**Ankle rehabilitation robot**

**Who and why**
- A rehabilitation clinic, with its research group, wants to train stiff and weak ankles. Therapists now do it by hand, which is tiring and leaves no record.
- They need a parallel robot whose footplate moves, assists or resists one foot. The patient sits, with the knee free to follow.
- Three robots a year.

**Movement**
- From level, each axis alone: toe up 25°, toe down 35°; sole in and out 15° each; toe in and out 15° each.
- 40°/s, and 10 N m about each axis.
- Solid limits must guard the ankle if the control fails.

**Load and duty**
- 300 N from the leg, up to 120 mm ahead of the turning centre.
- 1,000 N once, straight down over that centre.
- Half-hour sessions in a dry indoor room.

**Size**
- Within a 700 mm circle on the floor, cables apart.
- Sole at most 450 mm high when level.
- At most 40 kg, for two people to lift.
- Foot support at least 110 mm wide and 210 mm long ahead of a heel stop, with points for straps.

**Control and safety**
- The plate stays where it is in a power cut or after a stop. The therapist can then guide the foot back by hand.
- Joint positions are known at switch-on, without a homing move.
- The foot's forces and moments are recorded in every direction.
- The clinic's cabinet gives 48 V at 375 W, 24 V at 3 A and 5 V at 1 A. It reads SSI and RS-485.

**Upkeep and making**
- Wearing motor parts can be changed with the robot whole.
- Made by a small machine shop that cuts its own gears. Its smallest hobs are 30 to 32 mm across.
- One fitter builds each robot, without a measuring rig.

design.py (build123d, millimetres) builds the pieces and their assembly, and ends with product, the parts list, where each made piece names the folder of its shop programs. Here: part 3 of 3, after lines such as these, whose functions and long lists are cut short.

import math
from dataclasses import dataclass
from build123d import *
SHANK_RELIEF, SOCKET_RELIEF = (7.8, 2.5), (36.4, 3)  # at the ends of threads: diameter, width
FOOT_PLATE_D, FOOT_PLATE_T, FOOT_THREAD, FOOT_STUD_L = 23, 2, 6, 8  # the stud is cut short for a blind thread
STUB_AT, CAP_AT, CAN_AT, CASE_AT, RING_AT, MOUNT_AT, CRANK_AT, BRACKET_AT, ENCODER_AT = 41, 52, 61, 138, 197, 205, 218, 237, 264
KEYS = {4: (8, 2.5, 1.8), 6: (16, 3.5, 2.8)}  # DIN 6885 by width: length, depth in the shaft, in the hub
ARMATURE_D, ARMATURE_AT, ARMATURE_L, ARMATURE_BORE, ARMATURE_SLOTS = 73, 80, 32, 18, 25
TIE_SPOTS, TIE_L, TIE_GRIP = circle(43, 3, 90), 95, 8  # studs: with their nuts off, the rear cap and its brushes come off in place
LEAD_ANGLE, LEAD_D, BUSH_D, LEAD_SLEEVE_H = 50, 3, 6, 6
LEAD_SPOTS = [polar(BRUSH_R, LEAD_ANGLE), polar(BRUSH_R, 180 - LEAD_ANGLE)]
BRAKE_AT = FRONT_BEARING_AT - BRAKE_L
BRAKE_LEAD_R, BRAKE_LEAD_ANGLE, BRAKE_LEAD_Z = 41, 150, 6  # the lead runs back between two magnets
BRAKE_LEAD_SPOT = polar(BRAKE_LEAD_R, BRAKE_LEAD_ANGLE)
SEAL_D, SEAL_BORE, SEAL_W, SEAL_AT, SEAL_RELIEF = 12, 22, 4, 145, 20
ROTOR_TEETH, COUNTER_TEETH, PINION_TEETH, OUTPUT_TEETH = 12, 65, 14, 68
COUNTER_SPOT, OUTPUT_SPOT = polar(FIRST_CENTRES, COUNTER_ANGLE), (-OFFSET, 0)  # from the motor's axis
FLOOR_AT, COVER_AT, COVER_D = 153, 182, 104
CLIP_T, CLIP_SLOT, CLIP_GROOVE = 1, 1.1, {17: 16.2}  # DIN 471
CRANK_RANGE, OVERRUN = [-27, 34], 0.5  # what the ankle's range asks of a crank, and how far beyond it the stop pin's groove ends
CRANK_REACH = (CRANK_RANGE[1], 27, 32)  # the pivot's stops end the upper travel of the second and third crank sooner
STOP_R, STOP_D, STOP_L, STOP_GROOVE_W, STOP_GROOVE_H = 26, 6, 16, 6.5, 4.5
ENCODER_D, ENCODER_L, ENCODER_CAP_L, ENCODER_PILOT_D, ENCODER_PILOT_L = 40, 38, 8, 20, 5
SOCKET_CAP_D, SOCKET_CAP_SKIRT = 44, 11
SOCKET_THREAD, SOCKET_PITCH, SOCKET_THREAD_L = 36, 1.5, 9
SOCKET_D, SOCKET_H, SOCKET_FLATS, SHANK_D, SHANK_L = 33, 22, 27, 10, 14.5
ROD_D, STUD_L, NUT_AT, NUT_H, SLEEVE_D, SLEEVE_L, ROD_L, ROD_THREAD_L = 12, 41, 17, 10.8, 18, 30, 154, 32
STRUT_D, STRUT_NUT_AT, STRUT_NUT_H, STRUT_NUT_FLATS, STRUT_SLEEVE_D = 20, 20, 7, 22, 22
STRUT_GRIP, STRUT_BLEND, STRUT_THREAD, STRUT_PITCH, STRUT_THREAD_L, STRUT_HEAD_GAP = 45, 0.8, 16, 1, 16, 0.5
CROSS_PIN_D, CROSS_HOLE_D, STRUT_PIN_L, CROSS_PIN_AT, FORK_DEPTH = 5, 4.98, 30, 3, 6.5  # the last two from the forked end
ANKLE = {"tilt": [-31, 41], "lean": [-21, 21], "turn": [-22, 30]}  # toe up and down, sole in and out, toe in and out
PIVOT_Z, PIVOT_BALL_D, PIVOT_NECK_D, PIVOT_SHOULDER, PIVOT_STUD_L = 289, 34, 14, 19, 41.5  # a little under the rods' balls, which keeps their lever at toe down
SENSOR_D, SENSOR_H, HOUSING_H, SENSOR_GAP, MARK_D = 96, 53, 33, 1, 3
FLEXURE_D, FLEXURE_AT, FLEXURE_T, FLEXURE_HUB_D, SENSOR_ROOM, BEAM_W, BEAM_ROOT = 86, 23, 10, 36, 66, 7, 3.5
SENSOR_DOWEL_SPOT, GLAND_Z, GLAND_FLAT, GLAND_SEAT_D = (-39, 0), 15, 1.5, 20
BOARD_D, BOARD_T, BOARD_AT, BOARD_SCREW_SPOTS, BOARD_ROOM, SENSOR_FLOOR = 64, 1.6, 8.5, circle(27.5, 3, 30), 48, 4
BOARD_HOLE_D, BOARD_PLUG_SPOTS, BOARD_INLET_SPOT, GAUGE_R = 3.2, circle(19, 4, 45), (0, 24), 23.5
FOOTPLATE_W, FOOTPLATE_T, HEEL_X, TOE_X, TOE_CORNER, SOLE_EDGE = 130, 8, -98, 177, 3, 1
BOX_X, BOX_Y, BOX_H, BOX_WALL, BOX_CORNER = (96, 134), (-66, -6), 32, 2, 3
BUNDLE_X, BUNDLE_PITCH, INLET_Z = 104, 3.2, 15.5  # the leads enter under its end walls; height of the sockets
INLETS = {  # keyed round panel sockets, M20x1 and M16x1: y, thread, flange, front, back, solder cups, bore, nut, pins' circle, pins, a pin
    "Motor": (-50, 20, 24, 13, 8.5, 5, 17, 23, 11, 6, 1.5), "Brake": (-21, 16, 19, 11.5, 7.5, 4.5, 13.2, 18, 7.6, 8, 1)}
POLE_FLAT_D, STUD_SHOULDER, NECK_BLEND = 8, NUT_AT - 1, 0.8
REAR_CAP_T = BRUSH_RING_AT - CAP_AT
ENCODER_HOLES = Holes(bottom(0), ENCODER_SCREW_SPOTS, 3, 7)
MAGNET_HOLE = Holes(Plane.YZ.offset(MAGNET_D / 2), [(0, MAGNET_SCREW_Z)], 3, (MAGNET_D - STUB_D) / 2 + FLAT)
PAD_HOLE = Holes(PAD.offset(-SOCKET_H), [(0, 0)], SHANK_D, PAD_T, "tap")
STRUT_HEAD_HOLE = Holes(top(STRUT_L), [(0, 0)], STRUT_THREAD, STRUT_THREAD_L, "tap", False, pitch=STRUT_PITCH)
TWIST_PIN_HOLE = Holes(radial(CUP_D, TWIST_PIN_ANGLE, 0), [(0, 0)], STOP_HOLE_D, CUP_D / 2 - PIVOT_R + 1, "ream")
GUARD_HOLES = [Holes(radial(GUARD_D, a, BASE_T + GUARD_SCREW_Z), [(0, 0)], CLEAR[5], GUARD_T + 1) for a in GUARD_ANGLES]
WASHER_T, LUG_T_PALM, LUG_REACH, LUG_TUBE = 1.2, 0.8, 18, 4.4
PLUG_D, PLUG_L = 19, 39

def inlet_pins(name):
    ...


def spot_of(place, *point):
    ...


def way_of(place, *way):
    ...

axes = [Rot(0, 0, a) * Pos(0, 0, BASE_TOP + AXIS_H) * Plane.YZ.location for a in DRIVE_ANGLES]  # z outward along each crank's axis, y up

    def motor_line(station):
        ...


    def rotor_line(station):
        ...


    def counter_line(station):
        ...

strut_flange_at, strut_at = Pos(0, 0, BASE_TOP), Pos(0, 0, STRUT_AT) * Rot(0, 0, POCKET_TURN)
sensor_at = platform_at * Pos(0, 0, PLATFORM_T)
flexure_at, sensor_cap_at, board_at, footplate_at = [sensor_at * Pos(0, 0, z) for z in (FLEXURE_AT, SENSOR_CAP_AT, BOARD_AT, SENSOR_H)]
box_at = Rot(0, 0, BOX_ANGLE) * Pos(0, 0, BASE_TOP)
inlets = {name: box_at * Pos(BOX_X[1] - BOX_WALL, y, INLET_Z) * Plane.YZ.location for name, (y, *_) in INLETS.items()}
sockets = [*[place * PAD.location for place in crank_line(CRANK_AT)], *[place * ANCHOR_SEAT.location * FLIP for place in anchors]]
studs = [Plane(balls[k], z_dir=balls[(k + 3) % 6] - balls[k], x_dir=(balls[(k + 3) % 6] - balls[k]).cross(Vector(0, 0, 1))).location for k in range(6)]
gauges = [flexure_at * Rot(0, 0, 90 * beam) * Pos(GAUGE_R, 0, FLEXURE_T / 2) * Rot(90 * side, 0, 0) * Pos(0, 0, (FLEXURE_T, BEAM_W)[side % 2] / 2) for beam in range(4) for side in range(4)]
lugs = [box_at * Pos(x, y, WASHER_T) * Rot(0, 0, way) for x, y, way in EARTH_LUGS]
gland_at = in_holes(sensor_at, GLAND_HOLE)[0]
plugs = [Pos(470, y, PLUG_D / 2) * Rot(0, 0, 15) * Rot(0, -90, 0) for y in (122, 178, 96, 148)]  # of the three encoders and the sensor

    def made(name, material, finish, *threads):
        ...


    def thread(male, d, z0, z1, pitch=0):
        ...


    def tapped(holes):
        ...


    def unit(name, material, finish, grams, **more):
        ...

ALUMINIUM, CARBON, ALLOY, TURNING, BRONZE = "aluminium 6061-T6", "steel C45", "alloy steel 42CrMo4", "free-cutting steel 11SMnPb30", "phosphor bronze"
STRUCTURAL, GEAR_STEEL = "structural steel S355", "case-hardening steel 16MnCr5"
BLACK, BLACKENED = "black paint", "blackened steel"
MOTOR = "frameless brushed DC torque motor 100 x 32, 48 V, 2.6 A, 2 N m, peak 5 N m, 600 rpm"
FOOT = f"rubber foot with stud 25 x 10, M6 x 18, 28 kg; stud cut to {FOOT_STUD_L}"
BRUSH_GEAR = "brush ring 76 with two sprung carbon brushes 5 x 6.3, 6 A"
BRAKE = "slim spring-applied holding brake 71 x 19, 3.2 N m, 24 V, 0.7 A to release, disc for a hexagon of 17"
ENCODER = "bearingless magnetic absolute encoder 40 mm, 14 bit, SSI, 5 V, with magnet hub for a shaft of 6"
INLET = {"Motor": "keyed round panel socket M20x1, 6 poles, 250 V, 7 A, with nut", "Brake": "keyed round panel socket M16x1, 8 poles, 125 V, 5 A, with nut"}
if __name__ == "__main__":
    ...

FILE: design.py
    DARK_SCREWS = {
        "Mount screw": "ISO4762 M8x25", "Bracket screw": "ISO4762 M6x20", "Tie bolt": f"ROD M4x{TIE_L}", "Tie nut": "ISO4032 M4", "Brush ring screw": "ISO4762 M3x8",
        "Brake screw": "ISO4762 M3x20", "Drive screw": "ISO4762 M5x14", "Magnet screw": "ISO4026 M3x4", "Cup screw": "ISO4762 M4x25", "Sensor screw": "ISO4762 M5x45",
        "Encoder screw": "ISO4762 M3x10", "Board screw": "ISO4762 M3x6", "Flexure screw": "ISO4762 M5x20", "Hub screw": "ISO4762 M5x20",
        "Box screw": "ISO4762 M4x12", "Terminal screw": "ISO4762 M5x10",
        "Arm screw": "ISO4762 M5x12", "Guard screw": "ISO4762 M5x10"}
    BRIGHT_PARTS = {
        "Ring screw": "ISO4762 M4x12", "Adapter screw": "ISO4762 M3x10",
        "Cover screw": "ISO4762 M4x20", "Crank set screw": "ISO4026 M6x8", "Strut screw": "ISO4762 M6x25", "Anchor screw": "ISO10642 M5x16",
        "Boss screw": "ISO10642 M5x20", "Footplate screw": "ISO10642 M5x20", "Post screw": "ISO10642 M6x20", "Jam nut": "ISO4032 M12", "Anchor nut": "ISO4032 M10",
        "Mount dowel": "ISO2338 5x10", "Bracket dowel": "ISO2338 5x12", "Cover dowel": "ISO2338 4x12", "Sensor dowel": "ISO2338 5x12", "Hub dowel": "ISO2338 4x12",
        "Drive dowel": "ISO2338 5x24", "Strut dowel": "ISO2338 5x12", "Strut pin": "ISO2338 5x30"}
    BEARING_SIZES = {"Rear": "6001", "Counter": "6000", "Output": "6203", "Bracket": "6201"}
    pieces = {
        **made("Base", ALUMINIUM, BLACK), **made("Mount", ALUMINIUM, BLACK), **made("Outer bracket", ALUMINIUM, BLACK),
        **made("Motor can", STRUCTURAL, BLACK), **made("Rear cap", ALUMINIUM, BLACK), **made("Gear case", ALUMINIUM, BLACK),
        **made("Gear cover", ALUMINIUM, "aluminium"), **made("Flange ring", ALUMINIUM, BLACK), **made("Encoder adapter", ALUMINIUM, BLACK),
        **made("Rotor shaft", GEAR_STEEL, BLACKENED), **made("Countershaft", GEAR_STEEL, "steel"), **made("Counter gear", GEAR_STEEL, "steel"),
        **made("Output gear", GEAR_STEEL, "steel"), **made("Output shaft", ALLOY, "steel"), **made("Crank", CARBON, BLACKENED, *tapped(PAD_HOLE)),
        **made("Socket", TURNING, BLACKENED, thread(True, SHANK_D, -SOCKET_H - SHANK_L, -SOCKET_H - SHANK_RELIEF[1]), thread(True, SOCKET_THREAD, -SOCKET_THREAD_L, 0, SOCKET_PITCH)),
        **made("Ball seat", BRONZE, "bronze"),
        **made("Socket cap", BRONZE, "#3a3835 paint", thread(False, SOCKET_THREAD, -SOCKET_CAP_SKIRT, -SOCKET_RELIEF[1], SOCKET_PITCH)),
        **made("Ball stud", ALLOY, "steel", thread(True, ROD_D, STUD_SHOULDER, STUD_L)),
        **made("Sleeve", TURNING, BLACKENED, thread(False, ROD_D, 0, SLEEVE_L)),
        **made("Rod", CARBON, "zinc steel", thread(True, ROD_D, 0, ROD_THREAD_L), thread(True, ROD_D, ROD_L - ROD_THREAD_L, ROD_L)),
        **made("Strut", ALLOY, "zinc steel", *tapped(STRUT_HEAD_HOLE)), **made("Strut flange", ALLOY, BLACKENED), **made("Strut sleeve", ALLOY, BLACKENED),
        **made("Strut nut", TURNING, "zinc steel", thread(False, STRUT_THREAD, 0, STRUT_NUT_H, STRUT_PITCH)),
        **made("Pivot stud", ALLOY, "steel", thread(True, STRUT_THREAD, PIVOT_SHOULDER, PIVOT_STUD_L, STRUT_PITCH)),
        **made("Pivot cup", ALLOY, BLACKENED), **made("Pivot seat", BRONZE, "bronze"),
        **made("Anchor", STRUCTURAL, BLACKENED), **made("Pivot boss", ALUMINIUM, "aluminium"),
        **made("Platform", ALUMINIUM, "aluminium"), **made("Sensor housing", ALUMINIUM, "aluminium"), **made("Flexure", "aluminium 7075-T6", "aluminium"),
        **made("Sensor cap", ALUMINIUM, "aluminium"), **made("Sensor board", "FR4", "green"),
        **made("Footplate", ALUMINIUM, "aluminium"),
        **made("Heel post", "stainless steel 303", "stainless steel"),
        **made("Connector box", "PA12", "black plastic"),
        **made("Crank guard", ALUMINIUM, BLACK), **made("Guard arm", STRUCTURAL, BLACK),
        **{name: {"bought": size, "finish": BLACKENED} for name, size in DARK_SCREWS.items()},
        **{name: {"bought": size, "finish": "zinc steel"} for name, size in BRIGHT_PARTS.items()},
        **{f"{where} bearing {ring}": {"bought": f"BEARING {size}"} for where, size in BEARING_SIZES.items() for ring in ("inner", "outer")},
        **{f"Front bearing {ring}": unit("ball bearing 6902-2RS, 15 x 28 x 7, sealed on both sides", "bearing steel 100Cr6", "bright steel", grams)
           for ring, grams in (("inner", 5), ("outer", 11))},
        "Rotor seal": unit(f"radial shaft seal {SEAL_D} x {SEAL_BORE} x {SEAL_W}, NBR", "rubber NBR", "black rubber", 2),
        **{f"{where} key": unit(f"parallel key DIN6885 A {w} x {w} x {KEYS[w][0]}, steel C45", CARBON, "bright steel", grams)
           for where, w, grams in (("Rotor", 6, 4.1), ("Counter", 4, 0.9), ("Gear", 6, 4.1))},
        "Bearing circlip": unit(f"shaft circlip DIN 471 17 x 1, groove {CLIP_GROOVE[17]} x 1.1", "spring steel", "blackened spring steel", 0.8, flexible=True),
        **{name: unit(f"hardened dowel pin ISO 8734 {STOP_D} m6 x {STOP_L}", "bearing steel 100Cr6", "bright steel", 3.5) for name in ("Stop pin", "Twist pin")},
        "Stud pin": unit(f"hardened dowel pin ISO 8734 {CROSS_PIN_D} m6 x {STRUT_D}", "bearing steel 100Cr6", "bright steel", 3.1),
        "Wave washer": unit("wave spring washer for bearing 6001, 27.6 x 22.4 x 0.4, 50 N", "spring steel", "bright steel", 0.6, flexible=True),
        "Foot": unit(FOOT, "rubber", "black rubber", 4),
        "Foot stud": unit(FOOT, "zinc steel", "zinc steel", 8, threads=[thread(True, FOOT_THREAD, 0, FOOT_STUD_L)]),
        "Field ring": unit(MOTOR, "steel yoke with neodymium magnets", "steel", 780),
        "Armature": unit(MOTOR, "laminated silicon steel", "steel", 920),
        "Windings": unit(MOTOR, "copper, varnished", "copper", 170),
        "Commutator": unit(MOTOR, "copper", "copper", 45),
        "Brush ring": unit(BRUSH_GEAR, "phenolic", "brown plastic", 26),
        "Brush": unit(BRUSH_GEAR, "carbon graphite", "black", 0.8),
        "Brake": unit(BRAKE, "steel with a copper coil", "steel", 380),
        "Brake disc": unit(BRAKE, "friction composite", "brown plastic", 20),
        "Lead bush": unit("rubber cable bush for a 6 mm hole, bore 3", "rubber", "black rubber", 0.4),
        "Encoder": unit(ENCODER, "aluminium", "aluminium", 80, threads=tapped(ENCODER_HOLES)),
        "Encoder cap": unit(ENCODER, "ABS", "black plastic", 8),
        "Encoder magnet": unit(ENCODER, "stainless steel", "stainless steel", 7, threads=tapped(MAGNET_HOLE)),
        "Strain gauge": unit("foil strain gauge with two parallel grids of 1000 ohm, 6 x 5.6", "polyimide", "#b8782a plastic", 0.01),
        "Cable gland": {"bought": "GLAND M12"},
        **{f"{name} inlet": unit(INLET[name], "zinc alloy, nickel plated", "nickel", grams, threads=[thread(True, INLETS[name][1], 0, INLETS[name][3], 1)])
           for name, grams in (("Motor", 19), ("Brake", 11.6))},
        **{f"{name} inlet nut": unit(INLET[name], "brass, nickel plated", "nickel", grams, threads=[thread(False, INLETS[name][1], 0, 2, 1)])
           for name, grams in (("Motor", 2.4), ("Brake", 1.4))},
        "Terminal washer": unit("large washer DIN 9021 M5, 5.3 x 15 x 1.2", "brass, tinned", "tin", 1.6),
        "Ring terminal": unit("bare ring terminal 1.5 mm2, M5, 19 A", "copper, tinned", "tin", 1.1),
        "Plug": unit("keyed round cable plug 19 x 39, 8 poles, 5 A, with cable clamp", "zinc alloy, nickel plated", "nickel", 24),
    }

    def of(k, *names, each=1):
        """The copies of these pieces that belong to drive or ball joint k, from 0."""
        return [f"{name}-{k * each + n + 1}" for name in names for n in range(each)]

    def every(name, count):
        return of(0, name, each=count)

    # ---- Bodies and joints
    CUP = ("Socket", "Ball seat", "Socket cap")
    bodies = {"frame": ["Base-1"]}
    joins, joints, loops, couples, drives = [], [], [], [], []
    RATIO, EFFICIENCY, MOTOR_RATED, MOTOR_PEAK = COUNTER_TEETH / ROTOR_TEETH * OUTPUT_TEETH / PINION_TEETH, 0.94, 2, 3  # N m; the amplifier limits the peak
    for k, axis in enumerate(axes):
        crank, counter, rotor, rod = (f"{name} {k + 1}" for name in ("crank", "countershaft", "rotor", "rod"))
        out = way_of(axis, 0, 0, 1)
        bodies[crank] = of(k, "Crank", "Output shaft", "Output gear", "Stop pin", "Gear key", "Bearing circlip", "Crank set screw",
                           "Output bearing inner", "Bracket bearing inner", "Encoder magnet", "Magnet screw", *CUP)
        bodies[counter] = of(k, "Countershaft", "Counter gear", "Counter key", "Counter bearing inner") + of(k + 3, "Counter bearing inner")
        bodies[rotor] = of(k, "Rotor shaft", "Armature", "Windings", "Commutator", "Rotor key", "Rear bearing inner", "Front bearing inner", "Brake disc")
        bodies[rod] = of(k, "Rod") + [name for end in (k, k + 3) for name in of(end, "Ball stud", "Sleeve") + of(end, "Jam nut", each=2)]
        joints += [
            {"name": crank, "type": "hinge", "on": "frame", "moves": crank, "at": spot_of(axis, 0, 0, CRANK_AT), "axis": out, "range": [CRANK_RANGE[0], CRANK_REACH[k]]},
            {"name": counter, "type": "hinge", "on": "frame", "moves": counter, "at": spot_of(counter_line(FLOOR_AT)[k]), "axis": out},
            {"name": rotor, "type": "hinge", "on": "frame", "moves": rotor, "at": spot_of(motor_line(ARMATURE_AT)[k]), "axis": out},
            {"name": rod, "type": "ball", "on": crank, "moves": rod, "at": spot_of(sockets[k]), "axis": way_of(studs[k], 0, 0, 1)}]
        loops.append({"type": "ball", "between": [rod, "platform"], "at": spot_of(sockets[k + 3]), "axis": way_of(studs[k], 0, 0, 1)})
        couples += [
            {"follows": counter, "drive": crank, "ratio": -OUTPUT_TEETH / PINION_TEETH, "between": of(k, "Countershaft", "Output gear")},
            {"follows": rotor, "drive": counter, "ratio": -COUNTER_TEETH / ROTOR_TEETH, "between": of(k, "Rotor shaft", "Counter gear")}]
        # In any pose that the stops allow, 300 N asks 30 N m over the strut and 43 at mid-sole, and on the ball of the foot 47 to the end of any one axis,
        # all within the rated 49. The worst mixed pose asks 68 with the load on the ball of the foot: the peak of 74 moves it, and the brake's 84 holds it.
        drives.append({"joint": crank, "by": of(k, "Field ring", "Armature"), "rated": round(MOTOR_RATED * RATIO * EFFICIENCY), "peak": round(MOTOR_PEAK * RATIO * EFFICIENCY),
                       "speed": 90, "brake": True})
        joins += [[*of(k, a, b), how] for a, b, how in (
            ("Field ring", "Motor can", "glue"), ("Armature", "Rotor shaft", "press"), ("Counter gear", "Countershaft", "press"),
            ("Rear bearing inner", "Rotor shaft", "press"), ("Front bearing inner", "Rotor shaft", "press"), ("Counter bearing inner", "Countershaft", "press"),
            ("Output bearing inner", "Output shaft", "press"), ("Bracket bearing inner", "Output shaft", "press"), ("Cover dowel", "Gear case", "press"),
            ("Stop pin", "Output gear", "press"), ("Output gear", "Output shaft", "press"), ("Bearing circlip", "Output shaft", "snap"),
            ("Drive dowel", "Gear cover", "press"), ("Rotor seal", "Gear case", "press"))]
        joins += [[*of(k + 3, "Counter bearing inner"), *of(k, "Countershaft"), "press"], *[[bush, *of(k, "Rear cap"), "press"] for bush in of(k, "Lead bush", each=3)],
                  *[[dowel, *of(k, "Mount"), "press"] for dowel in of(k, "Bracket dowel", each=2)]]
    bodies["platform"] = [
        "Platform-1", "Pivot boss-1", "Pivot cup-1", "Pivot seat-1", "Twist pin-1", "Sensor housing-1", "Sensor dowel-1", "Sensor board-1", "Cable gland-1", "Flexure-1",
        "Hub dowel-1", "Sensor cap-1", "Footplate-1", "Heel post-1", "Post screw-1",
        *[name for k in range(3, 6) for name in of(k, *CUP)],
        *[name for piece, count in (("Anchor", 3), ("Anchor nut", 3), ("Anchor screw", 6), ("Boss screw", 4), ("Cup screw", 4), ("Sensor screw", 4), ("Board screw", 3),
                                    ("Strain gauge", 16), ("Flexure screw", 4), ("Hub screw", 4), ("Footplate screw", 6)) for name in every(piece, count)]]
    # Each range is that of one axis alone; the stops narrow it where axes mix, before a rod's stud meets its cap or the rods reach a dead point.
    joints.append({"name": "ankle", "type": "ball", "on": "frame", "moves": "platform", "at": [0, 0, PIVOT_Z], "axis": [0, 0, 1], "range": ANKLE})
    stops = [*[{"joint": f"ankle.{way}", "at": end, "between": ["Pivot cup-1", "Pivot stud-1"]} for way in ("tilt", "lean") for end in ANKLE[way]],
             {"joint": "ankle.turn", "at": ANKLE["turn"][0], "between": ["Twist pin-1", "Pivot stud-1"]}]

    joins += [
        ["Strut-1", "Strut flange-1", "press"], ["Twist pin-1", "Pivot cup-1", "press"], ["Sensor dowel-1", "Platform-1", "press"], ["Hub dowel-1", "Flexure-1", "press"],
        ["Strut dowel-1", "Base-1", "press"], ["Strut pin-1", "Strut flange-1", "press"], ["Stud pin-1", "Strut-1", "press"],
        *[[name, "Base-1", "press"] for name in every("Mount dowel", 6)],
        *[[name, "Flexure-1", "glue"] for name in every("Strain gauge", 16)]]

    # ---- Order of assembly. Gears and balls are greased. Sockets, their caps and nuts, tie bolts and set screws go in with thread locker.
    ABOVE, BELOW = [0, 0, 1], [0, 0, -1]

    def put(names, way=None, travel=30, **more):
        return {"put": names if isinstance(names, list) else [names], **({"from": way, "travel": travel} if way else {}), **more}

    def group(name, *steps):
        return {"group": name, "steps": list(steps)}

    def drive_steps(k):
        out, back, side = way_of(axes[k], 0, 0, 1), way_of(axes[k], 0, 0, -1), way_of(axes[k], 1, 0, 0)
        rings = lambda where, n=k: of(n, f"{where} bearing inner", f"{where} bearing outer")
        return [
            group(f"rotor {k + 1}", put(of(k, "Rotor shaft")), put(of(k, "Rotor key"), way_of(rotor_line(0)[k], 1, 0, 0), 15),
                  put(of(k, "Armature", "Windings", "Commutator"), back, 95), put(rings("Rear"), back, 30)),
            group(f"stator {k + 1}", put(of(k, "Motor can")), put(of(k, "Field ring"), out, 55)),
            group(f"rear end {k + 1}", put(of(k, "Rear cap")), put(of(k, "Brush ring") + of(k, "Brush", each=2), out, 20), put(of(k, "Brush ring screw", each=2), out, 25),
                  put(of(k, "Lead bush", each=3), back, 15), put(of(k, "Wave washer"), out, 35)),
            group(f"countershaft {k + 1}", put(of(k, "Countershaft")), put(of(k, "Counter key"), way_of(counter_line(0)[k], 1, 0, 0), 12),
                  put(of(k, "Counter gear"), back, 25), put(rings("Counter"), back, 12), put(rings("Counter", k + 3), out, 12)),
            group(f"output gear {k + 1}", put(of(k, "Output gear")), put(of(k, "Stop pin"), out, 15)),
            group(f"gear train {k + 1}", put(of(k, "Output shaft")), put(of(k, "Gear key"), side, 12), put(f"@output gear {k + 1}", back, 25),
                  put(f"@countershaft {k + 1}", way_of(axes[k], *(Vector(COUNTER_SPOT) - Vector(OUTPUT_SPOT)).normalized()), 20)),
            group(f"front end {k + 1}", put(of(k, "Gear cover")), put(rings("Output"), out, 20), put(f"@gear train {k + 1}", back, 80), put(of(k, "Bearing circlip"), out, 65)),
            group(f"drive {k + 1}", put(of(k, "Gear case")), put(rings("Front"), back, 20),
                  put(of(k, "Brake", "Brake disc"), back, 20), put(of(k, "Brake screw", each=3), back, 30),
                  put(f"@rotor {k + 1}", back, 50), put(of(k, "Rotor seal"), out, 55),
                  put(of(k, "Tie bolt", each=3), back, 110), put(f"@stator {k + 1}", back, 105), put(f"@rear end {k + 1}", back, 50),
                  put(of(k, "Tie nut", each=3), back, 15), put(of(k, "Cover dowel"), out, 30), put(f"@front end {k + 1}", out, 60),
                  put(of(k, "Cover screw", each=5), out, 30), put(of(k, "Drive dowel"), out, 15), put(of(k, "Flange ring"), out, 65), put(of(k, "Ring screw", each=5), out, 25)),
            put(f"@drive {k + 1}", path=[way_of(axes[k], 0, 0, -44), way_of(axes[k], -8, 0, -6), [0, 0, 140]]),
            put(of(k, "Drive screw", each=4), out, 25), put(of(k, "Crank"), out, 55), put(of(k, "Crank set screw"), side, 15),
            put(rings("Bracket"), out, 25), put(of(k, "Outer bracket"), out, 40),
            *[put(screw, path=[[0, 0, 25], way_of(axes[k], 90, 0, 0)]) for screw in of(k, "Bracket screw", each=2)],
            put(of(k, "Encoder magnet"), out, 15), put(of(k, "Magnet screw"), side, 30),
            group(f"encoder {k + 1}", put(of(k, "Encoder", "Encoder cap")), put(of(k, "Encoder adapter"), back, 25), put(of(k, "Encoder screw", each=3), back, 30)),
            put(f"@encoder {k + 1}", out, 25), put(of(k, "Adapter screw", each=4), out, 60)]

    def rod_end(k):
        """The stud goes through its cap; a key in its ball holds it while nut and sleeve go on."""
        mouth, stud, under = Vector(way_of(sockets[k], 0, 0, 1)), Vector(way_of(studs[k], 0, 0, 1)), way_of(sockets[k], 0, 0, -1)
        upright_first = {"at": spot_of(sockets[k]), "axis": list(stud.cross(mouth).normalized()), "angle": stud.get_angle(mouth)}
        return group(f"rod end {k + 1}", put(of(k, "Socket cap")), put(of(k, "Ball stud"), under, 60, turn=upright_first), put(of(2 * k, "Jam nut"), list(stud), 30),
                     put(of(k, "Sleeve"), list(stud), 20))

    def leg_steps(k):
        """The rod is built and locked on the bench; its caps then close the two sockets."""
        up, down, mouth, over = way_of(studs[k], 0, 0, 1), way_of(studs[k], 0, 0, -1), way_of(sockets[k], 0, 0, 1), way_of(sockets[k + 3], 0, 0, -1)
        return [
            put(of(k, "Socket"), mouth, 20), put(of(k, "Ball seat"), mouth, 20), rod_end(k), rod_end(k + 3),
            group(f"rod {k + 1}", put(of(k, "Rod")), put(of(2 * k + 1, "Jam nut"), down, 35), put(of(2 * k + 7, "Jam nut"), up, 35),
                  put(f"@rod end {k + 1}", down, 20), put(f"@rod end {k + 4}", up, 20)),
            put(f"@rod {k + 1}", mouth, 20),
            group(f"anchor {k + 1}", put(of(k + 3, "Socket")), put(of(k + 3, "Ball seat"), way_of(sockets[k + 3], 0, 0, 1), 20), put(of(k, "Anchor"), over, 20),
                  put(of(k, "Anchor nut"), over, 15)),
            put(f"@anchor {k + 1}", over, 20)]

    to_window, across_strut = way_of(box_at, 1, 0, 0), way_of(strut_at, 0, 1, 0)
    order = [
        put("Base-1"), *[put(of(k, "Foot", "Foot stud"), BELOW, 15) for k in range(6)], put([*every("Mount dowel", 6), "Strut dowel-1"], ABOVE, 20),
        put(every("Mount", 3), ABOVE, 20), put(every("Mount screw", 6), ABOVE, 140),
        *[put(of(k, "Bracket dowel", each=2), way_of(axes[k], 0, 0, 1), 15) for k in range(3)],
        put(every("Terminal washer", 2), ABOVE), put(every("Ring terminal", 2), ABOVE), put(every("Terminal screw", 2), ABOVE),
        *[step for k in range(3) for step in drive_steps(k)],
        group("connector box", put("Connector box-1"), *[step for name in INLETS for step in (
            put(f"{name} inlet-1", path=[way_of(box_at, -15, 0, 0), [0, 0, -35]]), put(f"{name} inlet nut-1", to_window, 15))]),
        put("@connector box", path=[[0, 0, 8], way_of(box_at, 160, 0, 0)]), put(every("Box screw", 2), ABOVE, 180),
        group("strut", put("Strut flange-1"), put("Strut pin-1", across_strut, 40), put("Strut-1", ABOVE, 50), put("Strut sleeve-1", ABOVE, 35)),
        put("@strut", ABOVE, 180), put(every("Strut screw", 6), ABOVE, 240),
        group("pivot", put("Pivot cup-1"), put("Pivot stud-1", ABOVE, 60), put("Twist pin-1", list(TWIST_PIN_HOLE.face.z_dir), 20), put("Pivot seat-1", ABOVE, 20),
              put("Pivot boss-1", ABOVE, 15), put(every("Cup screw", 4), ABOVE, 40), put("Strut nut-1", BELOW)),
        put("@pivot", ABOVE, 20), put("Stud pin-1", across_strut, 25),  # the stud is screwed in until its fork shows in the hole, pinned, and locked by the nut
        *[step for k in range(3) for step in leg_steps(k)],
        put("Platform-1", ABOVE), put(every("Anchor screw", 6), ABOVE), put(every("Boss screw", 4), ABOVE), put("Sensor dowel-1", ABOVE),
        group("flexure", put("Flexure-1"), put("Hub dowel-1", ABOVE, 15), *[put(name, path=[way_of(place, 0, 0, 3), [0, 0, 20 if way_of(place, 0, 0, 1)[2] > -0.5 else -20]])
                                                                            for name, place in zip(every("Strain gauge", 16), gauges)]),
        group("sensor", put("Sensor housing-1"), put("Cable gland-1", way_of(gland_at, 0, 0, 1), 15), put("Sensor board-1", ABOVE), put(every("Board screw", 3), ABOVE, 35),
              put("@flexure", ABOVE, 20), put(every("Flexure screw", 4), ABOVE), put("Sensor cap-1", ABOVE, 15), put(every("Hub screw", 4), ABOVE)),
        put("@sensor", ABOVE, 15), put(every("Sensor screw", 4), ABOVE, 70),
        group("footplate", put("Footplate-1"), put("Heel post-1", ABOVE, 15), put("Post screw-1", BELOW)), put("@footplate", ABOVE), put(every("Footplate screw", 6), ABOVE),
        put(every("Guard arm", 3), ABOVE, 20), put(every("Arm screw", 6), ABOVE), put("Crank guard-1", ABOVE, 440),
        *[put(f"Guard screw-{k + 1}", list(holes.face.z_dir), 20) for k, holes in enumerate(GUARD_HOLES)],
        put(every("Plug", 4), ABOVE)]

    # ---- Cables
    def cable(d, finish, *stops):
        """Through (body, point) or (body, point, direction); without a direction it runs on smoothly."""
        points = [Vector(stop[1]) for stop in stops]
        ways = [Vector(stop[2]) if len(stop) > 2 else (points[n] - points[n - 1]).normalized() + (points[n + 1] - points[n]).normalized() for n, stop in enumerate(stops)]
        return {"d": d, "finish": finish, "through": [[stop[0], [round(v, 2) for v in point], [round(v, 3) for v in way.normalized()]] for stop, point, way in zip(stops, points, ways)]}

    def lying(*points, place=Location()):
        return [("frame", spot_of(place, *point)) for point in points]

    def into(plug):
        return [("frame", spot_of(plug, 0, 0, PLUG_L + run), way_of(plug, 0, 0, -1)) for run in (8, 0)]

    def into_box(column, row, inlet, pin):
        """In the bundle along the base, under the box's wall, and to a solder cup."""
        x, z, (_, _, _, _, back, cups, *_) = BUNDLE_X + (column - 1) * BUNDLE_PITCH, (row + 0.5) * BUNDLE_PITCH, INLETS[inlet]
        wall, along, across = BOX_Y[1], way_of(box_at, 1, 0, 0), way_of(box_at, 0, -1, 0)
        return [("frame", spot_of(box_at, x - 20, wall + 26 + x - BUNDLE_X, z), along), ("frame", spot_of(box_at, x, wall + 6, z), across),
                ("frame", spot_of(box_at, x, wall - BOX_WALL, z), across), ("frame", spot_of(inlets[inlet], *inlet_pins(inlet)[pin], -back - cups + 0.5), along)]

    def out_of_cap(k, spot, inside, *loop):
        """From inside the motor through a bush of the rear cap, in a loop behind the cap, and down."""
        cap = motor_line(CAP_AT)[k]
        back = way_of(cap, 0, 0, -1)
        return [("frame", spot_of(cap, *spot, inside), back), ("frame", spot_of(cap, *spot, -4), back), *lying(*loop[:-1], place=cap), ("frame", spot_of(cap, *loop[-1]), BELOW)]

    def motor_lead(k, n):
        run = [(x + 3 * n, y + 2 * n, z + 3 * n) for x, y, z in MOTOR_RUNS[k]]
        return cable(LEAD_D, "light grey plastic", *out_of_cap(k, LEAD_SPOTS[n], REAR_CAP_T + LEAD_SLEEVE_H - 1, *LOOPS[n]), *lying(*run, place=box_at), *into_box(k, n, "Motor", 2 * k + n))

    def brake_lead(k):
        x, y = BRAKE_LEAD_SPOT
        return cable(LEAD_D, "black plastic", *out_of_cap(k, (x, y), BRAKE_AT + BRAKE_LEAD_Z - CAP_AT, (x, y - 16, -19), (x, -45, -19)), *lying(*BRAKE_RUNS[k], place=box_at),
                     *into_box(k, 2, "Brake", (0, 2, 1)[k]))

    def earth_lead(n, *run):
        return cable(LEAD_D, "black plastic", *[("frame", spot_of(lugs[n], reach, 0, LUG_TUBE / 2), way_of(lugs[n], 1, 0, 0)) for reach in (LUG_REACH - 6, LUG_REACH + 2)], *run)

    def encoder_cable(k, *run):
        return cable(SIGNAL_D, "grey plastic", ("frame", spot_of(axes[k], 0, -ENCODER_D / 2 - 5, ENCODER_AT + ENCODER_L - 4.5), BELOW), *lying(*run), *into(plugs[k]))

    def gauge_lead(beam):
        at, plug = sensor_at * Rot(0, 0, 90 * beam), BOARD_PLUG_SPOTS[0]
        return cable(1, "white plastic", ("platform", spot_of(at, GAUGE_R, 2, FLEXURE_AT - 0.8), way_of(at, -0.3, 1, 0)), ("platform", spot_of(at, *plug, BOARD_AT + BOARD_T + 4), BELOW))

    SIGNAL_D = 5
    LOW = SIGNAL_D / 2
    LOOPS = [[(27, 14, -17), (34, -14, -19), (35, -45, -19)], [(-7, 24, -18), (14, 10, -23), (28, -16, -24), (30, -45, -24)]]
    MOTOR_RUNS = [[(56, 6, 28)], [(-18, 50, 24), (30, 36, 4)], [(-42, -30, 30), (-50, 6, 8), (-26, 42, 6), (30, 40, 6)]]
    BRAKE_RUNS = [[(12, -38, 30), (42, -14, 12), (58, 12, 9)], [(46, 21, 26)], [(-22, 32, 28), (24, 36, 12)]]
    # Supply rails. The amplifiers, the supplies and the stop relay stand in their own cabinet, which is left out.
    #   48 V, 7.8 A, to which the controller holds the sum of three four-quadrant amplifiers, 2.6 A rated and 3.9 A peak each. Amplifier 1, 2, 3 feeds pins 1-2, 3-4, 5-6 of the motor
    #   inlet, and two leads of 1.5 mm2 run from there to the brushes of motor 1, 2, 3. There is no fan.
    #   24 V, 2.1 A to release: three brake outputs, which drop to 7 V to hold the brakes open. They feed pins 1-2, 3-4, 5-6 of the brake inlet, and a two-core lead
    #   runs from there to brake 1, 2, 3. Pins 7 and 8 bond the base to the cabinet's earth by the two ring terminals, under which it is left bare.
    #   5 V, 0.4 A: the controller. Encoder 1, 2, 3 (80 mA each; absolute, so nothing is homed) reaches SSI input 1, 2, 3 by plug 1, 2, 3; the force sensor
    #   (80 mA, RS-485) reaches the serial port by plug 4. Its board makes 3.3 V for the eight full bridges, which reach it by one six-core lead a beam.
    #   The patient's and the therapist's stop buttons open the relay in the 48 V and 24 V rails, and leave the 5 V on: then, as in a power cut, the brakes' springs
    #   hold the plate where it stands. The therapist can hold a key that feeds the brakes alone, to guide the foot back by hand.
    #   All rails are isolated from the mains and fused in the cabinet (6 A a motor, 3 A for the 24 V, 1 A for the 5 V), and each amplifier limits its motor's heating.
    #   The encoders don't see the give of strut and base, 0.0016 mm a newton at the ball: the controller has to allow for it by the force sensor's reading.
    #   Fine wires join each beam's four gauges to its lead, and a brake's lead parts for its two pins; neither is drawn
    cables = [
        *[motor_lead(k, n) for k in range(3) for n in range(2)], *[brake_lead(k) for k in range(3)],
        earth_lead(0, ("frame", spot_of(box_at, 92, 10, 8), to_window), *into_box(1, 3, "Brake", 6)[2:]),
        earth_lead(1, *lying((134, -122, 2), (118, -128, 1.6), (105, -112, 1.6), place=box_at),
                   *[("frame", spot_of(box_at, BUNDLE_X, y, BUNDLE_PITCH / 2), way_of(box_at, 0, 1, 0)) for y in (BOX_Y[0] - 8, BOX_Y[0] + 4)], into_box(1, 0, "Brake", 7)[-1]),
        encoder_cable(0, (297, -36, 76), (312, 0, 44), (340, 42, 18), (365, 72, 8), (398, 99, 8)),
        encoder_cable(1, (-96, 284, 52), (-55, 290, 6), (20, 286, LOW), (160, 250, LOW), (300, 180, LOW), (385, 161, 6)),
        encoder_cable(2, (-185, -220, 76), (-176, -215, 48), (-161, -213, 20), (-138, -211, 3), (-105, -200, LOW), (-25, -158, LOW), (5, -120, LOW), (120, -40, LOW),
                      (280, 20, LOW), (340, 46, LOW), (390, 71, 5)),
        cable(SIGNAL_D, "grey plastic", *[("platform", spot_of(sensor_at, 0, y, GLAND_Z), [0, 1, 0]) for y in (BOARD_INLET_SPOT[1] + 4, SENSOR_D / 2 + 24)],
              ("platform", spot_of(sensor_at, 22, 116, 9)), ("platform", spot_of(sensor_at, 58, 146, -12)),
              *lying((107, 152, 206), (143, 150, 139), (205, 146, 76), (290, 136, 10), (350, 128, LOW), (395, 129, 7)), *into(plugs[3])),
        *[gauge_lead(beam) for beam in range(4)]]

    def exercise(seconds, *angles):
        return {"move": {f"crank {k + 1}": angle for k, angle in enumerate(angles)}, "seconds": seconds}

    product = {
        "name": "3-RSS/S ankle rehabilitation robot",
        "yearly": 3,
        "pieces": pieces, "bodies": bodies, "joins": joins, "joints": joints, "stops": stops, "loops": loops, "couples": couples, "drives": drives, "cables": cables, "order": order,
        "tools": [{"on": "Footplate-1", "at": spot_of(footplate_at, 0, 0, FOOTPLATE_T), "payload_kg": 30}],
        "carries": [{"on": ["Footplate-1"], "newtons": 300}],
        "show": [  # toe down and up, sole in and out, toe in and out
            exercise(0.8, 26, -7, -18), exercise(1.3, -21, 9, 12), exercise(0.8, 2, -15, 13), exercise(1, -3, 14, -11), exercise(0.9, -21, -21, -21), exercise(0.9, 8, 8, 8), exercise(0.4, 0, 0, 0)],
        "spec": {
            "grams": 37000,
            "volts": 48, "watts": 375,
            "loads": [{"on": "Footplate-1", "newtons": 1000, "way": BELOW, "at": spot_of(footplate_at, 0, 0, FOOTPLATE_T)},  # the proof load, over the strut
                      {"on": "Footplate-1", "newtons": 300, "way": BELOW, "at": spot_of(footplate_at, 120, 0, FOOTPLATE_T)}]},  # the working load, on the ball of the foot
    }
